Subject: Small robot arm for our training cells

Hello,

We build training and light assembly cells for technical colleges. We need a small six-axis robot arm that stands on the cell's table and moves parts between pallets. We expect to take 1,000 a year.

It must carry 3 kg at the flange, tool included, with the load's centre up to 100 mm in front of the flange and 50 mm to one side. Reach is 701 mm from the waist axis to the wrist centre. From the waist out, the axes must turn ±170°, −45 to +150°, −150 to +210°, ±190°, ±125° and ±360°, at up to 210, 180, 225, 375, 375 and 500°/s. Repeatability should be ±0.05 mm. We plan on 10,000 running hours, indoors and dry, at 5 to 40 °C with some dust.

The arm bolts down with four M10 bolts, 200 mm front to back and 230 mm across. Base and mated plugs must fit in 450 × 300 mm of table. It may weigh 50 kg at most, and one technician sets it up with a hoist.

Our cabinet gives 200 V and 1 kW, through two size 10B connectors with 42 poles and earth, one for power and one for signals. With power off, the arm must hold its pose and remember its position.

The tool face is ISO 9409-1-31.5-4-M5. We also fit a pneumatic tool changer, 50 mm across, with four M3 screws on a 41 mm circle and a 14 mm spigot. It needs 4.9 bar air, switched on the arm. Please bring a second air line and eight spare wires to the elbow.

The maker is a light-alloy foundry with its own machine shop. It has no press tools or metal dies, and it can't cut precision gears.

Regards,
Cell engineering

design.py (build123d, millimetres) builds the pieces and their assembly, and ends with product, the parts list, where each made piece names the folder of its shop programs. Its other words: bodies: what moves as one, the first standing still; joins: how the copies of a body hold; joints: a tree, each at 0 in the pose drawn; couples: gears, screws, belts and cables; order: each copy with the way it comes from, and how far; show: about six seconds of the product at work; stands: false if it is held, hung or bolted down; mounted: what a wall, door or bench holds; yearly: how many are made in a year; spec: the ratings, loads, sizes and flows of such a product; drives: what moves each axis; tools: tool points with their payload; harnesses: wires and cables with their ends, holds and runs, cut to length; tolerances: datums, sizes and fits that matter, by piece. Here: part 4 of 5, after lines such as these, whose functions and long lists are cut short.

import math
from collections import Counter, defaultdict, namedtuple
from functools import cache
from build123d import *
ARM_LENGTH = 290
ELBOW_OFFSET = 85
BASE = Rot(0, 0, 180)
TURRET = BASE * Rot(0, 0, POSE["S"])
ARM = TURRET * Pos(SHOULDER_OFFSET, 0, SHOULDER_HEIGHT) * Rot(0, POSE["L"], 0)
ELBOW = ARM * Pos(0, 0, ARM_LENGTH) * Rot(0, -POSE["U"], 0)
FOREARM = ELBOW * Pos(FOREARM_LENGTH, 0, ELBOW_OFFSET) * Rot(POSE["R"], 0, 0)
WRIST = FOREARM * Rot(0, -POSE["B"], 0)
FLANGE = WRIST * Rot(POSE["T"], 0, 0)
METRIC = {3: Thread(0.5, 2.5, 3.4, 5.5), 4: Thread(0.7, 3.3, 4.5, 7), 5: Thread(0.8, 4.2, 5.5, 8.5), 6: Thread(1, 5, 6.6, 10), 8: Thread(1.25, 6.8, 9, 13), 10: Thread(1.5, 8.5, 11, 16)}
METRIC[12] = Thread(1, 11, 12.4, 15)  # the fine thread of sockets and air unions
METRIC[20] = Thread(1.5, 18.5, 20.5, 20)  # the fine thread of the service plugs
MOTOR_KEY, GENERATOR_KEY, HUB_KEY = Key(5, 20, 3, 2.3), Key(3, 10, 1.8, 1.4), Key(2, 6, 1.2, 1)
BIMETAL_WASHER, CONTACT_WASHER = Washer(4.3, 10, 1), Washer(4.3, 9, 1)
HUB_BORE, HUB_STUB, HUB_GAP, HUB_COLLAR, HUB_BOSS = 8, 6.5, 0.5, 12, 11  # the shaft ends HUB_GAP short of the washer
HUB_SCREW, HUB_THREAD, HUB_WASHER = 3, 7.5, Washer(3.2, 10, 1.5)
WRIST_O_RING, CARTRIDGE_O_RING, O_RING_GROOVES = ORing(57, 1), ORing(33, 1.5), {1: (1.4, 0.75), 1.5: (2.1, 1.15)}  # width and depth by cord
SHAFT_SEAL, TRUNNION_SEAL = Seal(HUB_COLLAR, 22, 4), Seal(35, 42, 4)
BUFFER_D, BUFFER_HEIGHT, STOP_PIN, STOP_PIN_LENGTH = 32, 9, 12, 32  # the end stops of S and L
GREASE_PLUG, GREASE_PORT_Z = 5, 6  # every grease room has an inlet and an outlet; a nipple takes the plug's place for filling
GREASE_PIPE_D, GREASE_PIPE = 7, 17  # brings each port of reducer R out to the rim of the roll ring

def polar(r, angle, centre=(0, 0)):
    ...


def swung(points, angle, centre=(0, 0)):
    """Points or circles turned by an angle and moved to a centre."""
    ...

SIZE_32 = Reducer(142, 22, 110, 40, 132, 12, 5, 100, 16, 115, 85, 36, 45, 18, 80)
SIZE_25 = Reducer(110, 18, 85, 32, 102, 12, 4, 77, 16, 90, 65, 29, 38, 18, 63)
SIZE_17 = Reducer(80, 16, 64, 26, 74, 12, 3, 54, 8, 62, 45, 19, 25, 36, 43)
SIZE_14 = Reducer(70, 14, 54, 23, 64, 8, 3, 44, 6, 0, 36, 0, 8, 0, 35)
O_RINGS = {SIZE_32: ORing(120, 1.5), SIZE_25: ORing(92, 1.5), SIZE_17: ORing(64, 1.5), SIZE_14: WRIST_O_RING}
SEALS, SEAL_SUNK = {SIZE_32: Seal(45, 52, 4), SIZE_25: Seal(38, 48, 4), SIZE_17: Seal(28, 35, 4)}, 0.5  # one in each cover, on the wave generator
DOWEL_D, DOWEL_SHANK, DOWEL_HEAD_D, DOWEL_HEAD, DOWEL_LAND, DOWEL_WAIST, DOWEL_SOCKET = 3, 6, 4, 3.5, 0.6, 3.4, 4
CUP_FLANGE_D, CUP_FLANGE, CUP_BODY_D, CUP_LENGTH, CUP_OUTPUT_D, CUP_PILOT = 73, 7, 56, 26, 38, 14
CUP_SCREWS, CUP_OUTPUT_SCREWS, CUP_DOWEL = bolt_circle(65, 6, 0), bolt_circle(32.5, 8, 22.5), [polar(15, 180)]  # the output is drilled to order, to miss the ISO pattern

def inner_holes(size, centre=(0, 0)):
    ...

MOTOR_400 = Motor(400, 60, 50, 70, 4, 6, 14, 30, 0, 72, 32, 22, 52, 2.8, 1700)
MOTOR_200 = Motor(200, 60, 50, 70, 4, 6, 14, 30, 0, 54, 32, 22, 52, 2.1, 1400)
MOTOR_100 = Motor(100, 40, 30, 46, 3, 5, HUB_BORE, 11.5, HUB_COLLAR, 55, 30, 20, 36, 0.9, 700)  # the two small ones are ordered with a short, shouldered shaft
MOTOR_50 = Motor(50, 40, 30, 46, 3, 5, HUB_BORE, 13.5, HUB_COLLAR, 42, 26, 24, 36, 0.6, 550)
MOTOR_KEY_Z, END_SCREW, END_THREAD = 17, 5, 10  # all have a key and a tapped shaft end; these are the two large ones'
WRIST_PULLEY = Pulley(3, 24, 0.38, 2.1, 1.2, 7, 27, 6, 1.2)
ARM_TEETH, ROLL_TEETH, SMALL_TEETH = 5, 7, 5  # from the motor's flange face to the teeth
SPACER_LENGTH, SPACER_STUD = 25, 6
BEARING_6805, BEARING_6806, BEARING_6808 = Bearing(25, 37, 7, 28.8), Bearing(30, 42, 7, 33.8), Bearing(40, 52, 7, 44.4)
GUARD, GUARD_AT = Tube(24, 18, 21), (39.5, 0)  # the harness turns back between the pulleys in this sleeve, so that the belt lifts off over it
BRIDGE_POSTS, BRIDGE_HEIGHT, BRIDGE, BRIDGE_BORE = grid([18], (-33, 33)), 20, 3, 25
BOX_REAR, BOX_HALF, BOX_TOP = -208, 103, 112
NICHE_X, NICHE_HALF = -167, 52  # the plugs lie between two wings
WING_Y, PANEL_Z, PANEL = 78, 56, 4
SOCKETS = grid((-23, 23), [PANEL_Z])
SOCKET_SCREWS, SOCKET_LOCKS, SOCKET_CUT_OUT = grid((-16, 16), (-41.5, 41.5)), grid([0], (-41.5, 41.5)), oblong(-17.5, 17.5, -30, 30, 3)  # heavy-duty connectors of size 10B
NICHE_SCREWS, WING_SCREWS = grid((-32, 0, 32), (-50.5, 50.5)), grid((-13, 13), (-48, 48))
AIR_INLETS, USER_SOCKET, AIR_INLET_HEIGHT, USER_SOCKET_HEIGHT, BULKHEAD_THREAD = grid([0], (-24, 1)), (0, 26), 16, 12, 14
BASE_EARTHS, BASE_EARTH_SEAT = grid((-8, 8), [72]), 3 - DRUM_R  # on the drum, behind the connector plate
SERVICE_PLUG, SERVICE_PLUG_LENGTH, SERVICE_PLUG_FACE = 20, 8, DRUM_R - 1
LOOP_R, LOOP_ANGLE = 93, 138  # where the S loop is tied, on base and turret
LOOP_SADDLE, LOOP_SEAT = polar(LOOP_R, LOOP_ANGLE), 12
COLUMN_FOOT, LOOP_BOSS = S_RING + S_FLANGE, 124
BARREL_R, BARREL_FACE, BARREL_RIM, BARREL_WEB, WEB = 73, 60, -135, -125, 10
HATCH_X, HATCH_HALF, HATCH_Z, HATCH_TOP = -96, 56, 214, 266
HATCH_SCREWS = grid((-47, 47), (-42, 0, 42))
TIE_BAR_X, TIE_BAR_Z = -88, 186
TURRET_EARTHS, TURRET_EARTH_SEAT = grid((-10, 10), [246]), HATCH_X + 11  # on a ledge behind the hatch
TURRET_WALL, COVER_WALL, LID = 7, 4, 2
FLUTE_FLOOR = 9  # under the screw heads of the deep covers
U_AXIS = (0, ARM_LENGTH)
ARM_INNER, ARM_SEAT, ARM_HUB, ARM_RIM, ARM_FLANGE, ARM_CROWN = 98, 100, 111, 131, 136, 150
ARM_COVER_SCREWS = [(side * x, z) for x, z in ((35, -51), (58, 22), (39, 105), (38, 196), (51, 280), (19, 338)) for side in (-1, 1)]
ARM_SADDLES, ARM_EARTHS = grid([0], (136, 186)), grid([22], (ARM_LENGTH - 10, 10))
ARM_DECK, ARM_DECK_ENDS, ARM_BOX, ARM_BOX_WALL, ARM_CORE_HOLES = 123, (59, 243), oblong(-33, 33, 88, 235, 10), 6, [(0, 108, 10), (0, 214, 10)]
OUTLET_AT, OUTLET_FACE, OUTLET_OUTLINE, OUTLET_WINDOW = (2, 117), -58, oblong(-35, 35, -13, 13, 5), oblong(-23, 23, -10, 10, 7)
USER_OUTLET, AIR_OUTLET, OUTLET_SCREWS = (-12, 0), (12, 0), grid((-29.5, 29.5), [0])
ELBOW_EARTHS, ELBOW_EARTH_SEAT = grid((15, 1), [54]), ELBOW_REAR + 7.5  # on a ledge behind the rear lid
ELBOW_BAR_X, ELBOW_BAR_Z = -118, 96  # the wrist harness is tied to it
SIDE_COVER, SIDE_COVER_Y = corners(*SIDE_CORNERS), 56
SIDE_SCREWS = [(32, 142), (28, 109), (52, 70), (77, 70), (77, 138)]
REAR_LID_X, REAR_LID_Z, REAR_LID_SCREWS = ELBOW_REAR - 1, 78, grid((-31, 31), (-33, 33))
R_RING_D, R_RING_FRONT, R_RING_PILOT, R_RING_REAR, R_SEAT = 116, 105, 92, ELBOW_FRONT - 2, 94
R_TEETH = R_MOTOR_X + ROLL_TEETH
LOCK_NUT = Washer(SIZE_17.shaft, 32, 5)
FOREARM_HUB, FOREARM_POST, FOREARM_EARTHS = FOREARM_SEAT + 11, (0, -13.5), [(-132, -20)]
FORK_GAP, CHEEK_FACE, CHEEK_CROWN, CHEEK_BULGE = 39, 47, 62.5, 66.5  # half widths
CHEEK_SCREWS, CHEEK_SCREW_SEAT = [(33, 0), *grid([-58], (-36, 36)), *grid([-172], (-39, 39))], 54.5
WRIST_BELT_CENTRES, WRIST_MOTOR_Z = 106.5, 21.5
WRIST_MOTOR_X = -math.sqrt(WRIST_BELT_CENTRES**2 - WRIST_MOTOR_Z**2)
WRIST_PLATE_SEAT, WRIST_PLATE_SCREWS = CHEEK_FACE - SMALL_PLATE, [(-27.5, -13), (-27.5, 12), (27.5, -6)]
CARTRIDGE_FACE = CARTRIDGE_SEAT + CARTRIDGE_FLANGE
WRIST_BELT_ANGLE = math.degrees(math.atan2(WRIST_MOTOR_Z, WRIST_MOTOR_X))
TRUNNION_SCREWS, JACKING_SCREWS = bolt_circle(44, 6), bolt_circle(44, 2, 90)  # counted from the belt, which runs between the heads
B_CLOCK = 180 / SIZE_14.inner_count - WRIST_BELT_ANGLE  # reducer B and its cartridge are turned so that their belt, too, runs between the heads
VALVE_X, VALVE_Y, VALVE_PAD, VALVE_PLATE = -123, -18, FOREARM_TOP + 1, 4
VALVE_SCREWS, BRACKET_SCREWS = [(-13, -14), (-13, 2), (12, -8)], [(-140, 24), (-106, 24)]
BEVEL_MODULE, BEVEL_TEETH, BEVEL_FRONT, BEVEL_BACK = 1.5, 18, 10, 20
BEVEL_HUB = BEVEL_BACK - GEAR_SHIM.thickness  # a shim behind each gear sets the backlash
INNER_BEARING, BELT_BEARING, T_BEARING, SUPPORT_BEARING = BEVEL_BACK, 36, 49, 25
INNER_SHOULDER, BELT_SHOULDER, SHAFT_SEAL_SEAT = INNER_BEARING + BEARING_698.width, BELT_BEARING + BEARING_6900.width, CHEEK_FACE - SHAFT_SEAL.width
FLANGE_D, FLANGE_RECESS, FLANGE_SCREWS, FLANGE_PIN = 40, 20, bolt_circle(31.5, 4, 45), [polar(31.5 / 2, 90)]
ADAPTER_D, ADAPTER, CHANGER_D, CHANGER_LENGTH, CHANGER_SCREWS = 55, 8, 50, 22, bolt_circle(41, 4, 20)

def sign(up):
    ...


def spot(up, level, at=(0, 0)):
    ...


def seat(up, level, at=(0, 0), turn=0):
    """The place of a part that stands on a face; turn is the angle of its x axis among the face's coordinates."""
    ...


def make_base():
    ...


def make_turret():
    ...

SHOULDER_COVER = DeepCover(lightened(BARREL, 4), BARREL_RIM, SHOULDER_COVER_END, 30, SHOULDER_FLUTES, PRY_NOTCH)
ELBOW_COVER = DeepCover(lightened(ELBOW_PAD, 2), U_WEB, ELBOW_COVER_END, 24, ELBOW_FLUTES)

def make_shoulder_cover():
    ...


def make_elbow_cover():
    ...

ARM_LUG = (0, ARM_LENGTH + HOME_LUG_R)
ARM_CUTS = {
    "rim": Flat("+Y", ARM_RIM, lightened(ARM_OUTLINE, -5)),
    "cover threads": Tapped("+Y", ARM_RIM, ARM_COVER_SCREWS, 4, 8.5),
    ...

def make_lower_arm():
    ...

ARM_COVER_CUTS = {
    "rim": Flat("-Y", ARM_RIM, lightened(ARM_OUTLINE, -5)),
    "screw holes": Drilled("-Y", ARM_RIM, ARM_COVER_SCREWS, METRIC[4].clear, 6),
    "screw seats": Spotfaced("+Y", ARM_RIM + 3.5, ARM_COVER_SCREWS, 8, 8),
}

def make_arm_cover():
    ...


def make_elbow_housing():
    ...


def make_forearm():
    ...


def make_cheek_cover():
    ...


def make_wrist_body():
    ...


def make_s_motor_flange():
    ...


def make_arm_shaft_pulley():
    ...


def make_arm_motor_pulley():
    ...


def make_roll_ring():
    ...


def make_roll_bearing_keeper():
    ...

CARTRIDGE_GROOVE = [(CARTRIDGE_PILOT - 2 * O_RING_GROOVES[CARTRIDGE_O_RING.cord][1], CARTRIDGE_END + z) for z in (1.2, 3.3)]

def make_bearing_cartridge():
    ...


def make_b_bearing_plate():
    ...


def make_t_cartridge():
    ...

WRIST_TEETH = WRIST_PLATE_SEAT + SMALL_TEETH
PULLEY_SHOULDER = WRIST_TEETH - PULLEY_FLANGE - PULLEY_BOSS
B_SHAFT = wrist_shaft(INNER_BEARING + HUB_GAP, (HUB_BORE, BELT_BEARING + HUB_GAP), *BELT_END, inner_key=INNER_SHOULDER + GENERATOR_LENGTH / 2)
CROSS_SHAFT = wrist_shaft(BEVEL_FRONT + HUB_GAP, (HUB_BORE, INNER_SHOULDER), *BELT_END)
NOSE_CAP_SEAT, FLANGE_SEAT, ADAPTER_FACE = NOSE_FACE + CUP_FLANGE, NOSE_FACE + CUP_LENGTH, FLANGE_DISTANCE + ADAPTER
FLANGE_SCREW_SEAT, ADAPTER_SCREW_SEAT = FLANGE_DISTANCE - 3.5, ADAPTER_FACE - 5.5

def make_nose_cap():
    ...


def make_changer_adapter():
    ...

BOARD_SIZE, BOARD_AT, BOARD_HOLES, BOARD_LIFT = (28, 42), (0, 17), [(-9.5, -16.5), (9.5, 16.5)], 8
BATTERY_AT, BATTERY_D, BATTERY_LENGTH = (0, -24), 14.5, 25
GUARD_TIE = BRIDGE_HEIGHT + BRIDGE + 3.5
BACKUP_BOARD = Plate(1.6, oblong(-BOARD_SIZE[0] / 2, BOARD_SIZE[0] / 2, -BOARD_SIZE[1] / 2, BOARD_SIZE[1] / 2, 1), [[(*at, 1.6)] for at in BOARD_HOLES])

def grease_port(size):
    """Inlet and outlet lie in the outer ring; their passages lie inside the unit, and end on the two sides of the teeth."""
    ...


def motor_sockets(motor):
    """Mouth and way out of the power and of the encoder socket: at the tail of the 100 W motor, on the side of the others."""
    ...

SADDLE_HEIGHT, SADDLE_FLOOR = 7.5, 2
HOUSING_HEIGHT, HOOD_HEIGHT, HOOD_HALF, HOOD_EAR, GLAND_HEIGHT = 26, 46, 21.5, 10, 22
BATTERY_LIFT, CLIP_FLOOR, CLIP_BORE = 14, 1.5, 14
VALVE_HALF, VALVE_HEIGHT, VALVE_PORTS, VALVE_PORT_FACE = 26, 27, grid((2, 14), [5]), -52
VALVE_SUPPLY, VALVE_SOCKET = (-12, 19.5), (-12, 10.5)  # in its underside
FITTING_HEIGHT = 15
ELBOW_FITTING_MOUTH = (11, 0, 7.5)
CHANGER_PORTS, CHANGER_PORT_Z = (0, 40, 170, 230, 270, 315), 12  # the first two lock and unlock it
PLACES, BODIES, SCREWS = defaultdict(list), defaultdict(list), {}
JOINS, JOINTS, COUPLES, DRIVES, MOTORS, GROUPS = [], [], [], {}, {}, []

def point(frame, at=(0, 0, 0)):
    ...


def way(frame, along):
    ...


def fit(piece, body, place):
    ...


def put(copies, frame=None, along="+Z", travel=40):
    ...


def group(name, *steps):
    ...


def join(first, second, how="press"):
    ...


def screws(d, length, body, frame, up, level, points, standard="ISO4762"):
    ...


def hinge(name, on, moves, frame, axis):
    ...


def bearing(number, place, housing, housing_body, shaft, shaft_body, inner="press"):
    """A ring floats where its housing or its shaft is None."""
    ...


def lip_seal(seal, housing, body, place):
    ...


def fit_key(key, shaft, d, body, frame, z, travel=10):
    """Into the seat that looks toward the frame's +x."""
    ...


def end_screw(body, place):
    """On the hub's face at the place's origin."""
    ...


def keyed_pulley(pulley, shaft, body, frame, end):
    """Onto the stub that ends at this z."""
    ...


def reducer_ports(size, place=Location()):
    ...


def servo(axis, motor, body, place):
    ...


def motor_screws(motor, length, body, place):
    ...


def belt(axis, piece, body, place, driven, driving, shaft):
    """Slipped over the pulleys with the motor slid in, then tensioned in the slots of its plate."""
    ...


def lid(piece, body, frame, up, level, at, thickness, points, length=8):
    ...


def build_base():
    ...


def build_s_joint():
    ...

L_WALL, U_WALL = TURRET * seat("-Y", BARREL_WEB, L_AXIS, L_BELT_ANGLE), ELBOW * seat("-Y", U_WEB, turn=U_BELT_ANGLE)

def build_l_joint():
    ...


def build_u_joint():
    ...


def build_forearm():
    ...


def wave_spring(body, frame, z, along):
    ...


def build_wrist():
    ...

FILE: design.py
def build_wrist_pivots():
    """A cartridge goes in through each cheek: the right one drives B, the left one carries the wrist and drives T."""
    right, left = FOREARM * seat("-Y", 0, turn=B_CLOCK), FOREARM * seat("+Y", 0, turn=WRIST_BELT_ANGLE)
    meshed, pulley_end = WRIST * seat("+Y", 0, turn=180 / BEVEL_TEETH), PULLEY_SHOULDER + HUB_STUB
    hinge("B input", "forearm", "B input", right * Pos(0, 0, BELT_SHOULDER), "+Z")
    # The cross shaft's bearings sit in the forearm's trunnion. Its turn is counted from the wrist, so motor T also turns once with each turn of B
    hinge("T cross", "wrist", "T cross", left * Pos(0, 0, BELT_SHOULDER), "+Z")
    plug, gear = fit("Reducer 14 wave generator", "B input", right * seat("-Z", BELT_BEARING)), fit("Mitre gear", "T cross", meshed)
    COUPLES.append({"follows": "B input", "drive": "B", "ratio": -80, "between": [plug, "Reducer 14 flexspline-1"], "unit": True})
    COUPLES.append({"follows": "T cross", "drive": "T input", "ratio": -1, "between": [gear, "Mitre gear-1"]})

    cartridge, shaft = fit("Bearing cartridge", "forearm", right), fit("B input shaft", "B input", right)
    b_shaft = group(
        "B shaft",
        put(cartridge),
        put(fit(f"O-ring {CARTRIDGE_O_RING.bore}", "forearm", right * Pos(0, 0, sum(z for _, z in CARTRIDGE_GROOVE) / 2)), right, "-Z", 10),
        put(bearing(6900, right * Pos(0, 0, BELT_BEARING), cartridge, "forearm", shaft, "B input"), right, "-Z", 10),
        put(shaft, right),
        lip_seal(SHAFT_SEAL, cartridge, "forearm", right * Pos(0, 0, SHAFT_SEAL_SEAT)),
        fit_key(HUB_KEY, shaft, HUB_BORE, "B input", right, B_SHAFT.keys[0]),
        put(plug, right, "-Z"),
        put(bearing(698, right * Pos(0, 0, INNER_BEARING), None, "wrist", shaft, "B input"), right, "-Z"),
        *end_screw("B input", right * seat("-Z", INNER_BEARING)),
        *keyed_pulley(fit("Wrist pulley", "B input", right * Pos(0, 0, WRIST_TEETH)), shaft, "B input", right, pulley_end),
    )
    trunnion, shaft = fit("Wrist trunnion", "forearm", left), fit("T cross shaft", "T cross", meshed)
    cross_shaft = group(
        "cross shaft",
        put(trunnion),
        put(bearing(6900, left * Pos(0, 0, BELT_BEARING), trunnion, "forearm", shaft, "T cross"), left),
        put(shaft, left),
        lip_seal(SHAFT_SEAL, trunnion, "forearm", left * Pos(0, 0, SHAFT_SEAL_SEAT)),
        wave_spring("forearm", left, INNER_SHOULDER, "-Z"),
        put(bearing(698, left * Pos(0, 0, INNER_BEARING), None, "forearm", shaft, "T cross"), left, "-Z"),
        put(fit("Gear shim", "T cross", meshed * Pos(0, 0, BEVEL_HUB)), left, "-Z"),
        fit_key(HUB_KEY, shaft, HUB_BORE, "T cross", meshed, CROSS_SHAFT.keys[0]),
        put(gear, left, "-Z"),
        *end_screw("T cross", meshed * seat("-Z", BEVEL_FRONT)),
        *keyed_pulley(fit("Wrist pulley", "T cross", meshed * Pos(0, 0, WRIST_TEETH)), shaft, "T cross", meshed, pulley_end),
    )
    return [
        put(b_shaft, right),
        screws(3, 14, "forearm", right, "+Z", CARTRIDGE_FACE, inner_holes(SIZE_14)),
        put(cross_shaft, left, "+Z", 50),
        screws(3, 8, "forearm", left, "+Z", CHEEK_FACE, TRUNNION_SCREWS),
    ]


def build_wrist_motor(axis, frame, driven, shaft):
    """As seen on the left cheek; the right one is the same, turned half round the forearm's axis."""
    at = (WRIST_MOTOR_X, WRIST_MOTOR_Z)
    place = frame * seat("+Y", WRIST_PLATE_SEAT, at, 180)
    outboard = place * seat("-Z", SMALL_TEETH + WRIST_PULLEY.width)
    driving, parts = fit("Wrist pulley", f"{axis} rotor", outboard), servo(axis, MOTOR_50, "forearm", place)
    motor = group(
        f"{axis} motor",
        put(parts),
        put(fit("Wrist motor plate", "forearm", frame * seat("-Y", CHEEK_FACE, at)), place),
        motor_screws(MOTOR_50, 8, "forearm", place),
        *keyed_pulley(driving, parts[1], f"{axis} rotor", place, MOTOR_50.shaft_length),
    )
    run = frame * seat("+Y", WRIST_TEETH, turn=WRIST_BELT_ANGLE)
    return [put(motor, place, "+Z", 110), belt(axis, "Belt 285-3M", "forearm", run, driven, driving, shaft), screws(3, 8, "forearm", frame, "+Y", CHEEK_FACE, swung(WRIST_PLATE_SCREWS, 0, at))]


CONNECTOR_PANEL = BASE * seat("-X", NICHE_X, (0, PANEL_Z))
AIR_PANEL = BASE * seat("+X", BOX_REAR - PANEL, (WING_Y, PANEL_Z))  # the wing plates' z looks into the base
BATTERY_PANEL = BASE * seat("+X", BOX_REAR - PANEL, (-WING_Y, PANEL_Z))
SOCKET_PLACES = [CONNECTOR_PANEL * Pos(y, 0, PANEL) for y, _ in SOCKETS]
OUTLET_PANEL = ELBOW * seat("-Y", OUTLET_FACE, OUTLET_AT)
USER_PORT, AIR_PORT = (OUTLET_PANEL * Pos(*at, LID) for at in (USER_OUTLET, AIR_OUTLET))
# On each link the first earth screw takes the wire from the supply's side, the second the wire to the next link.
EARTH_SEATS = {
    "base": (BASE, "-X", BASE_EARTH_SEAT, BASE_EARTHS),
    "turret": (TURRET, "-X", TURRET_EARTH_SEAT, TURRET_EARTHS),
    "lower arm": (ARM, "+Y", ARM_HUB, ARM_EARTHS),
    "elbow": (ELBOW, "-X", ELBOW_EARTH_SEAT, ELBOW_EARTHS),
    "forearm": (FOREARM, "+Y", CHEEK_FACE, FOREARM_EARTHS),
}
EARTH_WASHERS = {}


def build_earths():
    """Every casting that holds 200 V wires has earth screws of its own, on bare seats, one to a wire.

    The lug lies between a bimetal washer, which keeps copper off the casting, and a sprung contact washer.
    """
    steps = []
    for body, (frame, up, level, points) in EARTH_SEATS.items():
        lug = level + sign(up) * BIMETAL_WASHER.thickness
        EARTH_WASHERS[body] = [fit("Bimetal washer", body, frame * seat(up, level, at)) for at in points]
        steps += [
            put(EARTH_WASHERS[body], frame, up, 10),
            put([fit("Contact washer", body, frame * seat(up, lug, at)) for at in points], frame, up, 10),
            screws(4, 8, body, frame, up, lug + sign(up) * CONTACT_WASHER.thickness, points),
        ]
    return steps


def build_panels():
    sockets = [fit("Socket housing", "base", place) for place in SOCKET_PLACES]
    connectors = group("connector plate", put(fit("Connector plate", "base", CONNECTOR_PANEL)), put(sockets, CONNECTOR_PANEL), *[screws(4, 8, "base", place, "+Z", 4, SOCKET_SCREWS) for place in SOCKET_PLACES])
    air = group(
        "air plate",
        put(fit("Air plate", "base", AIR_PANEL)),
        put([*[fit("Air inlet", "base", AIR_PANEL * seat("-Z", 0, at)) for at in AIR_INLETS], fit("User socket", "base", AIR_PANEL * seat("-Z", 0, USER_SOCKET))], AIR_PANEL, "-Z"),
        put([fit("Panel nut", "base", AIR_PANEL * Pos(*at, PANEL)) for at in (*AIR_INLETS, USER_SOCKET)], AIR_PANEL),
    )
    plate, clip, posts = fit("Battery plate", "base", BATTERY_PANEL), fit("Battery clip", "base", BATTERY_PANEL * Pos(*BATTERY_AT, PANEL)), swung(BOARD_HOLES, 0, BOARD_AT)
    backup = group(
        "battery plate",
        put(plate),
        put([join(fit("Standoff", "base", BATTERY_PANEL * Pos(*at)), plate) for at in posts], BATTERY_PANEL, "-Z", 15),
        put(fit("Backup board", "base", BATTERY_PANEL * Pos(*BOARD_AT, BOARD_LIFT)), BATTERY_PANEL),
        screws(3, 8, "base", BATTERY_PANEL, "+Z", BOARD_LIFT + BACKUP_BOARD.thickness, posts, "ISO7380"),
        put(clip, BATTERY_PANEL),
        screws(3, 5, "base", BATTERY_PANEL, "+Z", PANEL + CLIP_FLOOR, [BATTERY_AT], "ISO7380"),
        put(join(fit("Battery", "base", BATTERY_PANEL * Pos(*BATTERY_AT, PANEL + BATTERY_LIFT) * Rot(90, 0, 0)), clip, "snap"), BATTERY_PANEL),
    )
    outlets = group(
        "outlet plate",
        put(fit("Outlet plate", "elbow", OUTLET_PANEL)),
        put([fit("User outlet", "elbow", USER_PORT), fit("Air outlet", "elbow", AIR_PORT)], OUTLET_PANEL),
        put([fit("Panel nut", "elbow", OUTLET_PANEL * seat("-Z", 0, at)) for at in (USER_OUTLET, AIR_OUTLET)], OUTLET_PANEL, "-Z"),
    )
    steps = [put(outlets, OUTLET_PANEL), screws(4, 10, "elbow", OUTLET_PANEL, "+Z", LID, OUTLET_SCREWS, "ISO7380")]
    for panel, x, y, points in ((connectors, NICHE_X, 0, NICHE_SCREWS), (air, BOX_REAR, WING_Y, WING_SCREWS), (backup, BOX_REAR, -WING_Y, WING_SCREWS)):
        steps += [put(panel, BASE, "-X", 60), screws(4, 10, "base", BASE, "-X", x - PANEL, swung(points, 0, (y, PANEL_Z)), "ISO7380")]
    return steps


def build_covers():
    steps = []
    for piece, body, frame, cover in (("Shoulder cover", "turret", TURRET, SHOULDER_COVER), ("Elbow cover", "elbow", ELBOW, ELBOW_COVER)):
        steps += [put(fit(piece, body, frame), frame, "-Y", 70), screws(4, 16, body, frame, "-Y", cover.rim - FLUTE_FLOOR, [at for at, _ in cover.flutes])]
    steps += lid("Turret hatch", "turret", TURRET, "-X", HATCH_X, (0, HATCH_Z), LID, HATCH_SCREWS)
    steps += [put(fit("Arm cover", "lower arm", ARM), ARM, "+Y"), screws(4, 10, "lower arm", ARM, "+Y", ARM_COVER_CUTS["screw seats"].level, ARM_COVER_SCREWS, "ISO7380")]
    steps += [put(fit("Home plug", "lower arm", ARM * seat("+Y", ARM_CUTS["home pin seat"].level, ARM_LUG, 100)), ARM, "+Y")]
    steps += lid("Elbow rear lid", "elbow", ELBOW, "-X", REAR_LID_X, (0, REAR_LID_Z), LID, REAR_LID_SCREWS)
    steps += [put(fit("Elbow side cover", "elbow", ELBOW * seat("-Y", SIDE_COVER_Y + LID)), ELBOW, "+Y", 8), screws(4, 8, "elbow", ELBOW, "+Y", SIDE_COVER_Y + LID, SIDE_SCREWS, "ISO7380")]
    for frame in (FOREARM, FOREARM * Rot(180, 0, 0)):
        steps += [put(fit("Cheek cover", "forearm", frame), frame, "+Y"), screws(3, 14, "forearm", frame, "+Y", CHEEK_SCREW_SEAT, CHEEK_SCREWS)]
    return steps


VALVE = FOREARM * Pos(VALVE_X, VALVE_Y, VALVE_PAD + VALVE_PLATE)
TOOL = FLANGE * seat("+X", 0)
VALVE_INLET, VALVE_OUTLETS = VALVE * seat("-Z", 0, VALVE_SUPPLY), [VALVE * seat("-Y", VALVE_PORT_FACE, at) for at in VALVE_PORTS]
CHANGER_INLETS = [TOOL * Rot(0, 0, angle) * seat("+X", CHANGER_D / 2 - 1, (0, ADAPTER_FACE + CHANGER_PORT_Z), -35) for angle in CHANGER_PORTS]


def build_equipment():
    hoods = [place * Pos(0, 0, HOUSING_HEIGHT) for place in SOCKET_PLACES]
    valve = group(
        "valve",
        put([fit("Valve body", "forearm", VALVE), *[fit("Valve coil", "forearm", VALVE * Rot(0, 0, turn)) for turn in (0, 180)]]),
        put([fit("Fitting", "forearm", place) for place in VALVE_OUTLETS], VALVE, "-Y"),
        put(fit("Fitting", "forearm", VALVE_INLET), VALVE, "-Z"),
    )
    return [
        put(fit("Valve bracket", "forearm", FOREARM * Pos(0, 0, VALVE_PAD)), VALVE),
        screws(4, 10, "forearm", FOREARM, "+Z", VALVE_PAD + VALVE_PLATE, BRACKET_SCREWS, "ISO7380"),
        put(valve, VALVE),
        screws(3, 30, "forearm", VALVE, "+Z", VALVE_HEIGHT, VALVE_SCREWS),
        put(fit("Changer adapter", "flange", TOOL), TOOL),
        screws(5, 10, "flange", TOOL, "+Z", ADAPTER_SCREW_SEAT, FLANGE_SCREWS),
        put(fit("Tool changer", "flange", TOOL * Pos(0, 0, ADAPTER_FACE)), TOOL),
        screws(3, 25, "flange", TOOL, "+Z", ADAPTER_FACE + CHANGER_LENGTH - 3.5, CHANGER_SCREWS),
        *[put(fit("Elbow fitting" if k < 2 else "Fitting", "flange", place), place, "+Z", 10) for k, place in enumerate(CHANGER_INLETS)],
        put([fit("Plug hood", "base", place) for place in hoods], CONNECTOR_PANEL),
        *[screws(4, 20, "base", place, "+Z", HOOD_EAR, SOCKET_LOCKS) for place in hoods],
        put([fit("Cable gland", "base", place * Pos(0, 0, HOOD_HEIGHT)) for place in hoods], CONNECTOR_PANEL),
    ]


STEPS = [
    *build_base(),
    *build_s_joint(),
    *build_l_joint(),
    *build_u_joint(),
    *build_forearm(),
    *build_wrist(),
    *build_wrist_pivots(),
    *build_wrist_motor("B", FOREARM * Rot(180, 0, 0), "Wrist pulley-1", "B input"),
    *build_wrist_motor("T", FOREARM, "Wrist pulley-2", "T cross"),
    *build_earths(),
    *build_panels(),
    *build_equipment(),
    *build_covers(),
]


# ================================================================ wiring
# The cabinet holds the main breaker, the amplifiers, the fused supplies and the stop circuit; its three cables end at the base.
#   Power socket, from the six amplifiers: 200 V three-phase and earth to each motor, by amperes rated / peak:
#     S and L 2.8 / 8.5, U 2.1 / 6.5 (AWG22); R 0.9 / 2.8, B and T 0.6 / 2 (AWG24).
#   Power socket, from the brake relays: 24 V, 0.3 A to each brake. The brakes hold when this is off.
#   Signal socket, from each amplifier: 5 V, 0.1 A and the data to its encoder, as two thin screened pairs; each screen has a pin in every plug.
#   Earth: 1.5 mm2 from the power socket to the base, and from there a wire with a ring lug at each end across each of S, L, U and R, through no plug.
#   Backup board: 3.6 V, 25 uA to each encoder from the battery, through a diode and 100 ohms.
#   User socket: 24 V, 0.05 A to each coil of the valve, from the cabinet's outputs; eight spare wires, 0.5 A each, to the elbow's outlet.
#   Air inlets: 4.9 bar to the valve, and a spare line to the elbow's outlet.
#   A stop button or the gate opens the cabinet's two contactors, which cut the amplifiers and the brake supply.
def plug(copy, by, frame, at, out, row=None, **more):
    return {"on": copy, "by": by, "at": point(frame, at), "out": way(frame, out), **({"row": way(frame, row)} if row else {}), **more}


def earth_lug(body, which, out):
    frame, up, level, points = EARTH_SEATS[body]
    return plug(EARTH_WASHERS[body][which], "ring M4", frame, spot(up, level + sign(up) * BIMETAL_WASHER.thickness, points[which]), out, up)


def tie(copy, frame, at, along):
    return {"tie": copy, "at": point(frame, at), "along": way(frame, along)}


def led(frame, *points):
    return [point(frame, at) for at in points]


def sleeved(*via):
    return {"via": list(via), "cover": "sleeve"}


def round_column(z, *angles):
    return [(*polar(LOOP_R + 3, angle), z) for angle in angles]


def roll_coil():
    """One turn under motor R lengthens the stretch that the forearm twists"""
    return [(5 * k - 20, *polar(26, 45 - 45 * k, (9, 73))) for k in range(9)]


def elbow_coil():
    """The harness winds into the bore of U from the side, flat in the arm's hub, so that the twist runs on round a wide bend"""
    return [spot("Y", y, polar(r, angle, U_AXIS)) for r, angle, y in ((34, -55, 130), (30, -5, 126), (18, 35, 131))]


def motor_plugs(axis):
    motor, place, (_, _, brake, encoder) = MOTORS[axis]
    (power_at, out), (encoder_at, _) = motor_sockets(motor)
    row = "+X" if motor is MOTOR_100 else "+Y"
    return {
        f"{axis} power": plug(encoder if motor is MOTOR_100 else brake, "Micro-Fit 2x3", place, power_at, out, row, keyed="axis letter on a sleeve"),
        f"{axis} encoder": plug(encoder, "JST GH 8", place, encoder_at, out, row, keyed="axis letter on a sleeve"),
    }


# Three harnesses, which part at plugs behind the turret's hatch and behind the elbow's rear lid
PlugPair = namedtuple("PlugPair", "kind at before behind")  # with the free lengths on the base's side and on the tool's
TURRET_PLUGS = {
    "X1": PlugPair("Micro-Fit 2x7", (-14, -42, 172), 75, 125),  # motors U and R; two empty places key it against X2
    "X2": PlugPair("Micro-Fit 2x6", (-14, -44, 184), 75, 115),  # motors B and T
    "X3": PlugPair("DF11 32", (-14, -46, 205), 85, 100),  # encoders
    "X4": PlugPair("DF11 12", (-14, -44, 195), 80, 110),  # valve and spare wires
    "A1": PlugPair("fitting", (-14, -50, 216), 95, 95),
    "A2": PlugPair("fitting", (-14, -38, 216), 90, 100),
}
ELBOW_PLUGS = {
    "X5": PlugPair("Micro-Fit 2x6", (-58, -33, 90), 60, 60),  # motors B and T
    "X6": PlugPair("DF11 20", (-58, -33, 100), 78, 65),  # their encoders, and the valve
    "A3": PlugPair("fitting", (-58, -37, 110), 92, 70),
}
OUTLET_PLUGS = {"X7": PlugPair("DF11 8", (18, -34, 98), 110, 45)}  # spare wires; it comes out through the window with the outlet plate
WIRES, CABLES, PINS = defaultdict(list), defaultdict(list), Counter()
SECTIONS = ("Base harness", "Arm harness", "Wrist harness")


def inline(plugs, body, frame, out, other):
    """The crimped contacts are pushed into their housings once the harness is threaded."""
    common = {"body": body, "out": way(frame, out), "row": way(frame, "+Y"), "fitted_in_place": True}
    return {name: {"by": pair.kind, "at": point(frame, pair.at), "mates": f"{other}.{name}", **common} for name, pair in plugs.items()}


def next_pins(ends):
    PINS.update(ends)
    return [str(PINS[end]) for end in ends]


def lay_wire(net, gauge, colour, amps, ends):
    """From the base outward, on the next free pin of each end."""
    pins = [f"{end}.{pin}" for end, pin in zip(ends, next_pins(ends))]
    for section, start, end in zip(SECTIONS, pins, pins[1:]):
        WIRES[section].append([net, start, end, f"{gauge} PTFE flex {colour}", amps])


def lay_cable(kind, d, ends, cores=()):
    pins = [next_pins(ends) for _ in cores]
    for k, (section, start, end) in enumerate(zip(SECTIONS, ends, ends[1:])):
        listed = [[net, on[k], on[k + 1], colour, amps] for (net, colour, amps), on in zip(cores, pins)]
        CABLES[section].append({"kind": kind, "d": d, "from": start, "to": end, **({"cores": listed} if cores else {})})


def lay_motor(axis, power_plugs=(), signal_plugs=()):
    amps = MOTORS[axis][0].amps
    gauge, power, encoder = "AWG22" if amps > 1 else "AWG24", ["power", *power_plugs, f"{axis} power"], [*signal_plugs, f"{axis} encoder"]
    for phase, colour in zip("UVW", ("red", "white", "blue")):
        lay_wire(f"{axis}_{phase}", gauge, colour, amps, power)
    lay_wire("PE", gauge, "green-yellow", 0, power)
    for pole, colour in zip("+-", ("yellow", "brown")):
        lay_wire(f"{axis}_BK{pole}", "AWG26", colour, 0.3, power)
    # Two cores of 0.65 in a served screen and a thin fluoropolymer jacket bear 900 degrees a metre; they are doubled back in the signal socket's crimps.
    for pair in ([("5V", "red", 0.1), ("0V", "black", 0.1)], [("D+", "white", 0.02), ("D-", "blue", 0.02)]):
        cores = [(f"{axis}_{net}", colour, load) for net, colour, load in (*pair, ("SCREEN", "screen", 0))]
        lay_cable("2x0.08 screened twisted-pair torsion robot cable", 2, ["signal", *encoder], cores)
    for net, colour in (("BAT", "violet"), ("0BAT", "grey")):
        lay_wire(net, "AWG28", colour, 0, ["backup", *encoder])


def lay_circuits():
    for axes, power_plugs, signal_plugs in (("SL", [], []), ("UR", ["X1"], ["X3"]), ("BT", ["X2", "X5"], ["X3", "X6"])):
        for axis in axes:
            lay_motor(axis, power_plugs, signal_plugs)
    WIRES["Base harness"].append(["PE", "power.43", "earth.1", "1.5 mm2 green-yellow"])
    for section, axes in zip(SECTIONS, ("S", "LU", "R")):
        WIRES[section] += [["PE", f"earth before {axis}.1", f"earth behind {axis}.1", "1.5 mm2 PTFE flex green-yellow"] for axis in axes]
    for net, colour in (("LOCK", "brown"), ("UNLOCK", "white"), ("COM", "blue")):
        lay_wire(net, "AWG26", colour, 0.05, ["user", "X4", "X6", "coils"])
    for k, colour in enumerate(("white", "brown", "green", "yellow", "grey", "pink", "blue", "red"), 1):
        lay_wire(f"USER{k}", "AWG28", colour, 0.5, ["user", "X4", "X7"])
        WIRES["Outlet lead"].append([f"USER{k}", f"X7.{k}", f"outlet.{k}", f"AWG28 PTFE flex {colour}", 0.5])
    for ends in (["air", "A1", "A3", "valve"], ["spare air", "A2", "air outlet"]):
        lay_cable("PU hose 4x2.5", 4, ends)


lay_circuits()
LOOP_LOW, LOOP_HIGH, LOOP_WAY = LOOP_SEAT + SADDLE_HEIGHT + 8, LOOP_BOSS - SADDLE_HEIGHT - 8, (*polar(1, LOOP_ANGLE + 90), 0)
ARM_RUN, ON_TONGUE = ARM_DECK + SADDLE_HEIGHT + 6.5, (GUARD_AT[0] + 2.5, 0, GUARD_TIE)
# Loose, finely stranded wires: a rolling loop in a braid round S, and a twisting length along each of L, U and R.
# The loop is laid in the open base, and tied to the skirt while the turret hangs above it
BASE_HARNESS = {
    "name": "Base harness",
    "after": "Stop buffer-1",
    "ends": {
        "power": plug("Connector plate-1", "heavy-duty 43", SOCKET_PLACES[0], (0, 0, -5), "-Z", "+Y", drawn="Socket housing-1", amps=10, mm2=1.5, fitted_in_place=True, keyed="coding pins"),
        "signal": plug("Connector plate-1", "heavy-duty 43", SOCKET_PLACES[1], (0, 0, -5), "-Z", "+Y", drawn="Socket housing-2", amps=10, mm2=1.5, fitted_in_place=True, keyed="coding pins"),
        "backup": {"board": "Backup board-1", "ref": "J3"},
        "user": plug("User socket-1", "solder", AIR_PANEL, (*USER_SOCKET, BULKHEAD_THREAD), "+Z", "+X", pitch=1),
        **{name: plug(f"Air inlet-{k + 1}", "fitting", AIR_PANEL, (*AIR_INLETS[k], BULKHEAD_THREAD), "+Z") for k, name in enumerate(("air", "spare air"))},
        "earth": earth_lug("base", 0, (-0.6, 0, -0.8)),
        "earth before S": earth_lug("base", 1, (-0.6, 0, -0.8)),
        "earth behind S": earth_lug("turret", 0, "-Z"),
        **motor_plugs("S"),
        **motor_plugs("L"),
        **inline(TURRET_PLUGS, "turret", TURRET, "-X", "Arm harness"),
    },

    "holds": {
        "base": tie("Tie saddle-1", BASE, (*LOOP_SADDLE, LOOP_LOW), LOOP_WAY),
        "skirt": {**tie("Tie saddle-2", TURRET, (*LOOP_SADDLE, LOOP_HIGH), LOOP_WAY), "after": "@turret"},
        "bar": {**tie("Turret-1", TURRET, (TIE_BAR_X + 12, -12, TIE_BAR_Z), "+Y"), "after": "@turret"},
    },
    "runs": [
        sleeved("power", 175, *led(BASE, (-135, -28, 46), (-100, 5, 32)), "base"),
        sleeved("signal", 155, *led(BASE, (-135, 8, 50), (-102, 16, 38)), "base"),
        sleeved("backup", 240, *led(BASE, (-160, -72, 55), (-122, -42, 26), (-92, 15, 22)), "base"),
        sleeved("user", 195, *led(BASE, (-160, 72, 68), (-135, 36, 36), (-98, 32, 26)), "base"),
        ["air", 183, *led(BASE, (-160, 72, 28), (-132, 34, 18), (-95, 34, 18)), "base"],
        ["spare air", 188, *led(BASE, (-160, 72, 48), (-132, 36, 28), (-95, 34, 24)), "base"],
        ["power", 110, *led(BASE, (-142, -32, 58), (-134, -30, 40), (-138, -12, 36)), "earth"],
        ["earth before S", 110, *led(BASE, (-126, 12, 46), (-100, 24, 32)), "base"],
        ["bar", 85, *led(TURRET, (-78, -34, 196), (-84, -20, 216)), "earth behind S"],
        {"via": ["base", 480, *led(BASE, *round_column(LOOP_LOW, 110, 80, 52), *round_column(68, 26), *round_column(LOOP_HIGH, 52, 85, 120, 150)), "skirt"], "cover": "braid"},
        sleeved("skirt", 125, *led(TURRET, (-80, 38, 116), (-70, 26, 146), (-72, 16, 176)), "bar"),
        sleeved("bar", 150, *led(TURRET, (-66, 26, 192), (-30, 52, 182), (0, 54, 166)), "S power"),
        sleeved("bar", 152, *led(TURRET, (-64, 24, 190), (-36, 52, 184), (-10, 58, 182)), "S encoder"),
        sleeved("bar", 110, *led(TURRET, (-68, -38, 205), (-52, -38, 235)), "L power"),
        sleeved("bar", 120, *led(TURRET, (-70, -36, 207), (-52, -18, 236)), "L encoder"),
        *[["bar", pair.before, name] for name, pair in TURRET_PLUGS.items()],
    ],
    "wires": WIRES["Base harness"],
    "cables": CABLES["Base harness"],
}
ARM_HARNESS = {
    "name": "Arm harness",
    "after": "Cable bridge-2",
    "ends": {
        **inline(TURRET_PLUGS, "turret", TURRET, "+X", "Base harness"),
        "earth before L": earth_lug("turret", 1, "-Z"),
        "earth behind L": earth_lug("lower arm", 0, (0, 0.28, -0.96)),
        "earth before U": earth_lug("lower arm", 1, (0, 0.28, 0.96)),
        "earth behind U": earth_lug("elbow", 0, "+Z"),
        **motor_plugs("U"),
        **motor_plugs("R"),
        **inline(OUTLET_PLUGS, "elbow", ELBOW, "+X", "Outlet lead"),
        "air outlet": plug("Air outlet-1", "fitting", AIR_PORT, (0, 0, -BULKHEAD_THREAD), "-Z"),
        **inline(ELBOW_PLUGS, "elbow", ELBOW, "+X", "Wrist harness"),
    },
    "holds": {
        "barrel": {"at": point(TURRET, (52, -70, 262)), "along": way(TURRET, (0.3, -0.7, 0.65)), "body": "turret"},
        "shoulder": tie("Cable guard-1", L_WALL, ON_TONGUE, "+Z"),
        "arm low": tie("Tie saddle-3", ARM, spot("Y", ARM_RUN, ARM_SADDLES[0]), "+Z"),
        "arm high": tie("Tie saddle-4", ARM, spot("Y", ARM_RUN, ARM_SADDLES[1]), "+Z"),
        "elbow": tie("Cable guard-2", U_WALL, ON_TONGUE, "+Z"),
        "fan": {"at": point(ELBOW, (-21, -33, 50)), "along": way(ELBOW, (0.3, 0, 0.95)), "body": "elbow"},
    },
    "runs": [
        *[[name, pair.behind, "barrel"] for name, pair in TURRET_PLUGS.items()],
        sleeved("barrel", 95, *led(L_WALL, (*GUARD_AT, -WEB)), "shoulder"),
        ["shoulder", 505, *led(L_WALL, (21, 0, 51)), *led(ARM, (0, -148, 0), (0, -20, 0), (0, 100, 0), (0, ARM_RUN, 36)), "arm low"],
        ["arm low", 50, "arm high"],
        ["arm high", 92, *led(ARM, (8, 133, 215), (22, 127, 245)), "earth behind L"],
        ["earth before L", 205, *led(TURRET, (-70, 0, 218), (-14, -26, 222), (30, -44, 226)), "barrel"],
        ["earth before U", 125, *led(ARM, (20, 128, 55), (10, 134, 100)), "arm low"],
        ["fan", 155, *led(ELBOW, (-30, -20, 84), (-75, -4, 84), (-106, 12, 80)), "earth behind U"],
        ["arm high", 470, *led(ARM, (0, ARM_RUN, ARM_LENGTH - 60), *elbow_coil()), *led(ELBOW, (0, 108, 0), (0, 0, 0), (0, -88, 0)), *led(U_WALL, (21, 0, 52)), "elbow"],
        sleeved("elbow", 85, *led(U_WALL, (*GUARD_AT, -WEB)), "fan"),
        sleeved("fan", 90, *led(ELBOW, (-20, -16, 78), (-40, 2, 86)), "U power"),
        sleeved("fan", 120, *led(ELBOW, (-14, -10, 74), (-36, 25, 90)), "U encoder"),
        sleeved("fan", 170, *led(ELBOW, (-25, -30, 118), (-72, -26, 126)), "R power"),
        sleeved("fan", 190, *led(ELBOW, (-30, -32, 122), (-84, -14, 126)), "R encoder"),
        sleeved("fan", OUTLET_PLUGS["X7"].before, *led(ELBOW, (0, -36, 74), (40, -34, 80)), "X7"),
        ["fan", 95, *led(ELBOW, (14, -26, 96)), "air outlet"],
        *[["fan", pair.before, name] for name, pair in ELBOW_PLUGS.items()],
    ],
    "wires": WIRES["Arm harness"],
    "cables": CABLES["Arm harness"],
}
WRIST_HARNESS = {
    "name": "Wrist harness",
    "after": "@cross shaft",
    "ends": {
        **inline(ELBOW_PLUGS, "elbow", ELBOW, "-X", "Arm harness"),
        "earth before R": earth_lug("elbow", 1, "+Z"),
        "earth behind R": earth_lug("forearm", 0, "-X"),
        **motor_plugs("B"),
        **motor_plugs("T"),
        "coils": plug("Valve body-1", "JST GH 3", VALVE, (*VALVE_SOCKET, 0), "-Z", "+X"),
        "valve": plug("Fitting-3", "fitting", VALVE_INLET, (0, 0, FITTING_HEIGHT), "+Z", after="Tool changer-1"),  # pushed in through the open cheek
    },
    "holds": {
        "bar": tie("Elbow housing-1", ELBOW, (ELBOW_BAR_X + 8, -12, ELBOW_BAR_Z), "+Y"),
        "forearm": tie("Spacer-1", FOREARM, (FOREARM_HUB + 19, 0, FOREARM_POST[1] + 11), "+X"),
    },
    "runs": [
        *[[name, pair.behind, "bar"] for name, pair in ELBOW_PLUGS.items()],
        ["bar", 415, *led(ELBOW, (-88, 14, 96), (-50, 16, 100), *roll_coil(), (40, 16, 84), (58, 0, ELBOW_OFFSET), (120, 0, ELBOW_OFFSET)), "forearm"],
        ["forearm", 95, *led(FOREARM, (-140, -14, -8), (-150, -18, -30), (-156, 6, -28)), "B power"],
        ["forearm", 105, *led(FOREARM, (-136, 14, -2), (-146, 32, 6), (-158, 32, -12)), "B encoder"],
        ["forearm", 95, *led(FOREARM, (-140, 12, 6), (-150, 16, 28), (-156, -6, 26)), "T power"],
        ["forearm", 105, *led(FOREARM, (-136, -14, -6), (-146, -32, -10), (-158, -32, 10)), "T encoder"],
        ["forearm", 108, *led(FOREARM, (-135, -16, 10), (-142, -26, 34)), "coils"],
        ["forearm", 59, *led(FOREARM, (-136, 1, 3)), "valve"],
        ["earth before R", 80, *led(ELBOW, (-112, -12, 76), (-108, -32, 86)), "bar"],
        ["forearm", 85, *led(FOREARM, (-138, 12, -8), (-154, 30, -22), (-156, 44, -20)), "earth behind R"],
    ],
    "wires": WIRES["Wrist harness"],
    "cables": CABLES["Wrist harness"],
}
# Soldered at the bench, once the outlet is in its plate.
OUTLET_LEAD = {
    "name": "Outlet lead",
    "after": "Panel nut-5",
    "ends": {"outlet": plug("User outlet-1", "solder", USER_PORT, (0, 0, -BULKHEAD_THREAD), "-Z", "+X", pitch=1.2), **inline(OUTLET_PLUGS, "elbow", ELBOW, "-X", "Arm harness")},
    "runs": [sleeved("outlet", OUTLET_PLUGS["X7"].behind, "X7")],
    "wires": WIRES["Outlet lead"],
}
BATTERY_LEAD = {
    "name": "Battery lead",
    "after": "Battery-1",
    "ends": {"cell": plug("Battery-1", "lead", BATTERY_PANEL, (0, BATTERY_AT[1] + BATTERY_LENGTH / 2, PANEL + BATTERY_LIFT + 5), "+Y", "+X", pitch=2), "board": {"board": "Backup board-1", "ref": "J1"}},
    "runs": [["cell", 30, "board"]],
    "wires": [["CELL1", "cell.1", "board.1", "AWG26 red"], ["0BAT", "cell.2", "board.2", "AWG26 black"]],
}


def tool_tube(k, length, *points):
    ends = {"valve": plug(f"Fitting-{k + 1}", "fitting", VALVE_OUTLETS[k], (0, 0, FITTING_HEIGHT), "+Z"), "changer": plug(f"Elbow fitting-{k + 1}", "fitting", CHANGER_INLETS[k], ELBOW_FITTING_MOUTH, "+X")}
    return {"name": f"Tool tube {k + 1}", "ends": ends, "runs": [["valve", length, *led(FOREARM, *points), "changer"]], "cables": [{"kind": "white PU hose 4x2.5", "d": 4, "from": "valve", "to": "changer"}]}


def supply_line(name, kind, d, robot_end, length, *points, **more):
    """From the base toward the cabinet or the air main; only its first stretch is drawn"""
    ends = {"robot": robot_end, "cell": {"by": "open", "at": point(BASE, points[-1]), "out": way(BASE, tuple((Vector(points[-2]) - Vector(points[-1])).normalized()))}}
    return {"name": name, "ends": ends, "runs": [["robot", length, *led(BASE, *points[:-1]), "cell"]], "cables": [{"kind": kind, "d": d, "from": "robot", "to": "cell", **more}]}


def hood(k):
    return plug(f"Socket housing-{k + 1}", "heavy-duty 43", SOCKET_PLACES[k], (0, 0, HOUSING_HEIGHT + HOOD_HEIGHT + GLAND_HEIGHT), "+Z", drawn=f"Cable gland-{k + 1}", amps=10, keyed="coding pins")


HARNESSES = [
    BASE_HARNESS,
    ARM_HARNESS,
    WRIST_HARNESS,
    OUTLET_LEAD,
    BATTERY_LEAD,
    tool_tube(0, 530, (-110, -145, 48), (-78, -196, 22), (-12, -222, 8), (36, -195, 12), (76, -130, 12), (102, -50, -8)),
    tool_tube(1, 520, (-102, -138, 48), (-74, -186, 22), (-12, -210, 8), (32, -186, 12), (70, -132, 6), (98, -64, -14)),
    supply_line("Power cable", "37x0.5 black screened robot cable with a 1.5 earth core", 18, hood(0), 183, (-330, -23, 58), (-400, -23, 36), (-438, -23, 12), amps=2.8),
    supply_line("Signal cable", "24x0.2 black screened robot cable, twisted pairs, each axis in its own screen", 15, hood(1), 166, (-320, 23, 56), (-385, 23, 34), (-420, 23, 12), amps=0.1),
    supply_line("Air line", "blue PU hose 4x2.5", 4, plug("Air inlet-1", "fitting", AIR_PANEL, (*AIR_INLETS[0], -AIR_INLET_HEIGHT), "-Z"), 140, (-280, 80, 31), (-330, 88, 18), (-355, 94, 6)),
    supply_line("Valve cable", "12x0.14 grey cable", 6, plug("User socket-1", "M12 12", AIR_PANEL, (*USER_SOCKET, -USER_SOCKET_HEIGHT), "-Z"), 146, (-310, 74, 74), (-355, 70, 36), (-378, 68, 8), amps=0.1),
]

# ================================================================ parts list
CREAM = "#e4dcb8 paint"


def made(material, finish, *names):
    return {name: {"folder": name.lower().replace(" ", "_"), "material": material, "finish": finish} for name in names}


def bought(name, finish, grams, material="steel C45", **more):
    return {"bought": name, "finish": finish, "material": material, "grams": round(grams, 2), **more}


def thread(d, start, end, male=False, pitch=None):
    return {"male": male, "d": d, "pitch": pitch or METRIC[d].pitch, "from": list(start), "to": list(end)}


def threads(d, up, level, points, depth):
    return [thread(d, spot(up, level, at), spot(up, level - sign(up) * depth, at)) for at in points]


def reducer_pieces(number, size, rating, grams, *generators):
    name = f"strain wave reducer, hat type size {number}, {rating}, with sealed crossed roller bearing" + ", seats for two lip seals and two grease ports" * bool(size.pilot)
    tapped = threads(size.screw, "+Z", size.length, inner_holes(size), 2 * size.screw + 3)
    ports = [thread(GREASE_PLUG, point(port), point(port, (0, 0, -grease_port(size).depth))) for port in reducer_ports(size)]
    nut = [thread(size.shaft, (0, 0, R_TEETH - R_SEAT + 2), (0, 0, -size.shaft_out), True, 1)] if size is SIZE_17 else []  # its shaft is turned to order
    shares = (0.43, 0.39, 0.18) if size.pilot else (0.46, 0.42, 0.12)  # size 14 has a plug without a shaft
    return {
        f"Reducer {number} flexspline": bought(name, CREAM if number > 20 else "steel", shares[0] * grams, "bearing steel 100Cr6", threads=ports),
        f"Reducer {number} circular spline": bought(name, "blackened steel", shares[1] * grams, "bearing steel 100Cr6", threads=tapped),
        **{f"Reducer {number} {generator}": bought(name, "steel", shares[2] * grams, "bearing steel 100Cr6", threads=nut) for generator in generators},
    }


def thin_bearing(number, size, grams):
    name = f"ball bearing {number}-2RS, {size.bore} x {size.outer} x {size.width}"
    return {f"Bearing {number} {ring} ring": bought(name, "steel", share * grams, "bearing steel 100Cr6") for ring, share in (("outer", 0.62), ("inner", 0.38))}


def motor_pieces(motor):
    name = f"AC servo motor 200 V {motor.watts} W {motor.amps} A, with 24 V holding brake and 17-bit absolute encoder"
    shares = (("stator", "black paint", 0.55), ("rotor", "steel", 0.18), ("brake", "dark grey paint", 0.22), ("encoder", "#a8201a plastic", 0.05))
    pieces = {f"Motor {motor.watts} W {part}": bought(name, finish, share * motor.grams) for part, finish, share in shares}
    d, depth = (HUB_SCREW, HUB_THREAD) if motor.shoulder else (END_SCREW, END_THREAD)
    pieces[f"Motor {motor.watts} W rotor"]["threads"] = threads(d, "+Z", motor.shaft_length, [(0, 0)], depth)
    return pieces


def spacer_piece(length, grams):
    return bought(f"hexagon spacer M4 x {length}, male and female", "zinc steel", grams, threads=[thread(4, (0, 0, 0), (0, 0, -SPACER_STUD), True), *threads(4, "+Z", length, [(0, 0)], 10)])


def bulkhead_piece(name, finish, grams):
    return bought(name, finish, grams, "brass C360", threads=[thread(12, (0, 0, 0), (0, 0, -BULKHEAD_THREAD), True)])


CUP_UNIT = "strain wave reducer, cup type size 14, 50:1, 6.9 N m, with crossed roller bearing and lip seal, output drilled to order"
SOLENOID_VALVE = "5/2 double solenoid valve 24 V 1 W on its sub-base"
CONNECTOR = "heavy-duty connector of size 10B with screw locking and crimp insert for 42 poles and earth, 250 V 10 A"
PIECES = {
    **made("aluminium A356", CREAM, "Base", "Turret", "Shoulder cover", "Lower arm", "Arm cover", "Elbow housing", "Elbow cover", "Forearm", "Cheek cover", "Wrist body"),
    **made("aluminium 6061-T6", CREAM, "Roll ring", "Nose cap", "Stop segment"),
    **made("aluminium 6061-T6", "aluminium", "S motor flange", "Changer adapter", "Bearing cartridge", "R guide tube"),
    **made("aluminium 6061-T6", "aluminium", "T cartridge", "B bearing plate", "Roll bearing keeper", "Roll motor plate"),
    **made("aluminium 7075-T6", "aluminium", "Arm shaft pulley", "Arm motor pulley", "Roll shaft pulley", "Roll motor pulley", "Wrist pulley"),
    **made("aluminium 7075-T6", "aluminium", "L input shaft", "U input shaft"),
    **made("steel C45", "steel", "Wrist trunnion"),
    **made("hardened shaft steel", "steel", "B input shaft", "T cross shaft"),  # bought ground to h6
    **made("alloy steel 42CrMo4", "steel", "T input shaft"),
    **made("alloy steel 42CrMo4", "blackened steel", "Tool flange"),
    **made("steel C45", CREAM, "Stop dog"),
    **made("acetal (POM)", "white plastic", "L guide tube", "U guide tube", "Guide bush", "Cable guard"),
    **made("steel DC01", CREAM, "Connector plate", "Air plate", "Battery plate", "Turret hatch", "Elbow side cover", "Elbow rear lid", "Outlet plate", "Fork lid"),
    **made("mild steel S235", "zinc steel", "Arm motor plate", "Wrist motor plate", "Valve bracket", "Cable bridge"),
    **made("FR4", "green plastic", "Backup board"),
    **reducer_pieces(32, SIZE_32, "120:1, 137 N m", 3100, "wave generator with hub", "hollow wave generator"),
    **reducer_pieces(25, SIZE_25, "120:1, 67 N m", 1440, "hollow wave generator"),
    **reducer_pieces(17, SIZE_17, "80:1, 22 N m", 630, "hollow wave generator"),
    **reducer_pieces(14, SIZE_14, "80:1, 11 N m", 450, "wave generator"),
    "Reducer T circular spline": bought(CUP_UNIT, CREAM, 330, "bearing steel 100Cr6"),
    "Reducer T flexspline": bought(CUP_UNIT, "steel", 120, "bearing steel 100Cr6", threads=threads(3, "+Z", CUP_LENGTH, CUP_OUTPUT_SCREWS, 7)),
    "Reducer T wave generator": bought(CUP_UNIT, "steel", 55, "bearing steel 100Cr6"),
    **{name: piece for motor in (MOTOR_400, MOTOR_200, MOTOR_100, MOTOR_50) for name, piece in motor_pieces(motor).items()},
    **{f"Belt {size}": bought(f"toothed belt HTD {size}-{width}", "black rubber", grams, "rubber CR") for size, width, grams in (("345-5M", 10, 14), ("320-5M", 10, 13), ("189-3M", 6, 3), ("285-3M", 6, 4))},
    "Mitre gear": bought("hardened mitre bevel gear, module 1.5, 18 teeth, bore 8 with keyway", "blackened steel", 20),
    **{f"Bearing {number} {ring} ring": {"bought": f"BEARING {number}"} for number in (698, 6900, 6805) for ring in ("outer", "inner")},  # sealed and greased for life
    **thin_bearing(6806, BEARING_6806, 25),
    **thin_bearing(6808, BEARING_6808, 34),
    "Wave spring": bought("wave spring washer for a 19 mm bearing, 3 high when free, 50 N at 1.6", "steel", 0.2, "spring steel", flexible=True),
    "Lock nut": bought("thin slotted bearing lock nut M25 x 1, 32 x 5", "blackened steel", 11, threads=[thread(LOCK_NUT.bore, (0, 0, LOCK_NUT.thickness), (0, 0, 0), pitch=1)]),
    **{f"O-ring {ring.bore}": {"bought": f"ORING {ring.bore}x{ring.cord}"} for ring in (*O_RINGS.values(), CARTRIDGE_O_RING)},
    **{f"Lip seal {seal.bore}": bought("FKM shaft seal {} x {} x {}, one lip, no spring".format(*seal), "#5a3a28 rubber", seal.outer / 10, "rubber FKM") for seal in (*SEALS.values(), SHAFT_SEAL, TRUNNION_SEAL)},
    "Diamond pin": bought(f"hardened diamond locating pin, relieved head {DOWEL_HEAD_D} x {DOWEL_HEAD} on a press-fit shank {DOWEL_D} x {DOWEL_SHANK}", "steel", 0.55, "bearing steel 100Cr6"),
    "Dowel 5x12": {"bought": "ISO2338 5x12"},
    **{name: {"bought": f"{standard} M{d}x{length}", "finish": CREAM if standard == "ISO7380" else "zinc steel"} for name, (standard, d, length) in SCREWS.items()},
    "Cap screw M6x16": {"bought": "ISO4762 M6x16", "finish": "blackened steel"},
    **{f"Key {key.side}x{key.length}": bought(f"parallel key DIN 6885 A {key.side} x {key.side} x {key.length}", "steel", grams) for key, grams in ((MOTOR_KEY, 3.7), (GENERATOR_KEY, 0.7), (HUB_KEY, 0.2))},
    "Hub washer": bought("hardened washer for M3, 10 x 1.5", "blackened steel", 0.8),
    "End washer": bought("washer DIN 440 for M5, 18 x 2", "zinc steel", 3.6),
    "Keeper washer": bought("washer ISO 7093 for M4, 12 x 1", "zinc steel", 0.8),
    "Bimetal washer": bought("copper-clad aluminium washer for M4, 10 x 1", "copper", 0.3, "aluminium 1050-H14"),
    "Contact washer": bought("conical contact washer DIN 6796 for M4, drawn flat", "zinc steel", 0.4, "spring steel"),
    "Gear shim": bought("shim washer 8 x 10.5, picked from 0.1 to 0.3", "steel", 0.06),
    "Grease plug": bought("sealing plug M5 with hexagon socket", CREAM, 0.6, threads=[thread(GREASE_PLUG, (0, 0, 0), (0, 0, -GREASE_PLUG), True)]),
    "Grease pipe": bought(
        f"grease nipple extension M5 x {GREASE_PIPE}, male and female, with hexagon socket",
        "nickel",
        4.5,
        "brass C360",
        threads=[thread(GREASE_PLUG, (0, 0, 0), (0, 0, -GREASE_PLUG), True), *threads(GREASE_PLUG, "+Z", GREASE_PIPE, [(0, 0)], GREASE_PLUG + 2)],
    ),
    "Service plug": bought("headless screw plug M20 x 1.5 with hexagon socket", CREAM, 15, threads=[thread(SERVICE_PLUG, (0, 0, 0), (0, 0, -SERVICE_PLUG_LENGTH), True)]),
    "Home plug": bought("slotted screw M6 with 17 mm flat head", CREAM, 8, threads=[thread(6, (0, 0, 0), (0, 0, -8), True)]),
    "Standoff": {"bought": f"STANDOFF M3x{BOARD_LIFT}"},
    "Spacer": spacer_piece(SPACER_LENGTH, 8),
    "Bridge spacer": spacer_piece(BRIDGE_HEIGHT, 6.5),
    "Tie saddle": bought("screw-down cable tie saddle 16 x 14", "white plastic", 1.2, "PA6"),
    "Stop pin": bought(f"hardened dowel pin ISO 8734, {STOP_PIN} m6 x {STOP_PIN_LENGTH}", "steel", 28, "bearing steel 100Cr6"),
    "Stop buffer": bought("urethane buffer ring 32 x 9 for a 12 mm pin, 90 Shore A", "#a08040 plastic", 7.5, "TPU"),
    "Socket housing": bought(f"{CONNECTOR}, bulkhead housing", "grey paint", 150, "aluminium A380", threads=threads(4, "+Z", HOUSING_HEIGHT, SOCKET_LOCKS, 12)),
    "Plug hood": bought(f"{CONNECTOR}, hood", "grey paint", 170, "aluminium A380", threads=[thread(25, (0, 0, HOOD_HEIGHT), (0, 0, HOOD_HEIGHT - 10), pitch=1.5)]),
    "Cable gland": bought("EMC cable gland M25 x 1.5, nickel-plated brass", "nickel", 55, "brass C360", threads=[thread(25, (0, 0, 0), (0, 0, -7), True, 1.5)]),
    **{name: bulkhead_piece("bulkhead push-in union for 4 mm tube", "brass", 22) for name in ("Air inlet", "Air outlet")},
    "User socket": bulkhead_piece("M12 panel socket, 12 poles, 30 V 1.5 A", "black plastic", 18),
    "User outlet": bulkhead_piece("M12 panel socket, 8 poles, 30 V 2 A", "black plastic", 18),
    "Panel nut": bought("panel nut M12 x 1", "nickel", 3, "brass C360", threads=[thread(12, (0, 0, 4), (0, 0, 0), pitch=1)]),
    "Battery": bought("primary lithium battery 3.6 V 1.2 Ah, ER14250 with leads and plug", "#5b2d8e plastic", 10),
    "Battery clip": bought("nylon component clip for 14 mm", "black plastic", 1, "PA6", flexible=True),
    "Valve body": bought(SOLENOID_VALVE, "aluminium", 130, "aluminium A380", threads=threads(5, "-Y", VALVE_PORT_FACE, VALVE_PORTS, 6) + threads(5, "-Z", 0, [VALVE_SUPPLY], 6)),
    "Valve coil": bought(SOLENOID_VALVE, "black plastic", 45, "PA6"),
    "Fitting": bought("push-in fitting M5 for 4 mm tube", "#2b55b0 plastic", 3, "brass C360", threads=[thread(5, (0, 0, 0), (0, 0, -4), True)]),
    "Elbow fitting": bought("swivelling push-in elbow M5 for 4 mm tube", "black plastic", 4, "brass C360", threads=[thread(5, (0, 0, 0), (0, 0, -4), True)]),
    "Tool changer": bought(
        "pneumatic tool changer, robot side, 50 mm, with four air passages",
        "dark grey paint",
        130,
        "aluminium 7075-T6",
        threads=[thread(5, *[(*polar(CHANGER_D / 2 - depth, angle), CHANGER_PORT_Z) for depth in (1, 7)]) for angle in CHANGER_PORTS],
    ),
}


def copies(name, piece):
    return [place * piece for place in PLACES[name]]


if __name__ == "__main__":
    assembly = Compound(children=[
        *copies("Base", make_base()),  # Base
        *copies("Turret", make_turret()),  # Turret
        *copies("Shoulder cover", make_shoulder_cover()),  # Shoulder cover
        *copies("Lower arm", make_lower_arm()),  # Lower arm
        *copies("Arm cover", make_arm_cover()),  # Arm cover
        *copies("Elbow housing", make_elbow_housing()),  # Elbow housing
        *copies("Elbow cover", make_elbow_cover()),  # Elbow cover
        *copies("Forearm", make_forearm()),  # Forearm
        *copies("Cheek cover", make_cheek_cover()),  # Cheek cover
        *copies("Wrist body", make_wrist_body()),  # Wrist body
        *copies("Roll ring", make_roll_ring()),  # Roll ring
        *copies("Nose cap", make_nose_cap()),  # Nose cap
        *copies("S motor flange", make_s_motor_flange()),  # S motor flange
        *copies("Changer adapter", make_changer_adapter()),  # Changer adapter
        *copies("Bearing cartridge", make_bearing_cartridge()),  # Bearing cartridge
        *copies("T cartridge", make_t_cartridge()),  # T cartridge
        *copies("B bearing plate", make_b_bearing_plate()),  # B bearing plate
        *copies("Roll bearing keeper", make_roll_bearing_keeper()),  # Roll bearing keeper
        *copies("Arm shaft pulley", make_arm_shaft_pulley()),  # Arm shaft pulley
        *copies("Arm motor pulley", make_arm_motor_pulley()),  # Arm motor pulley
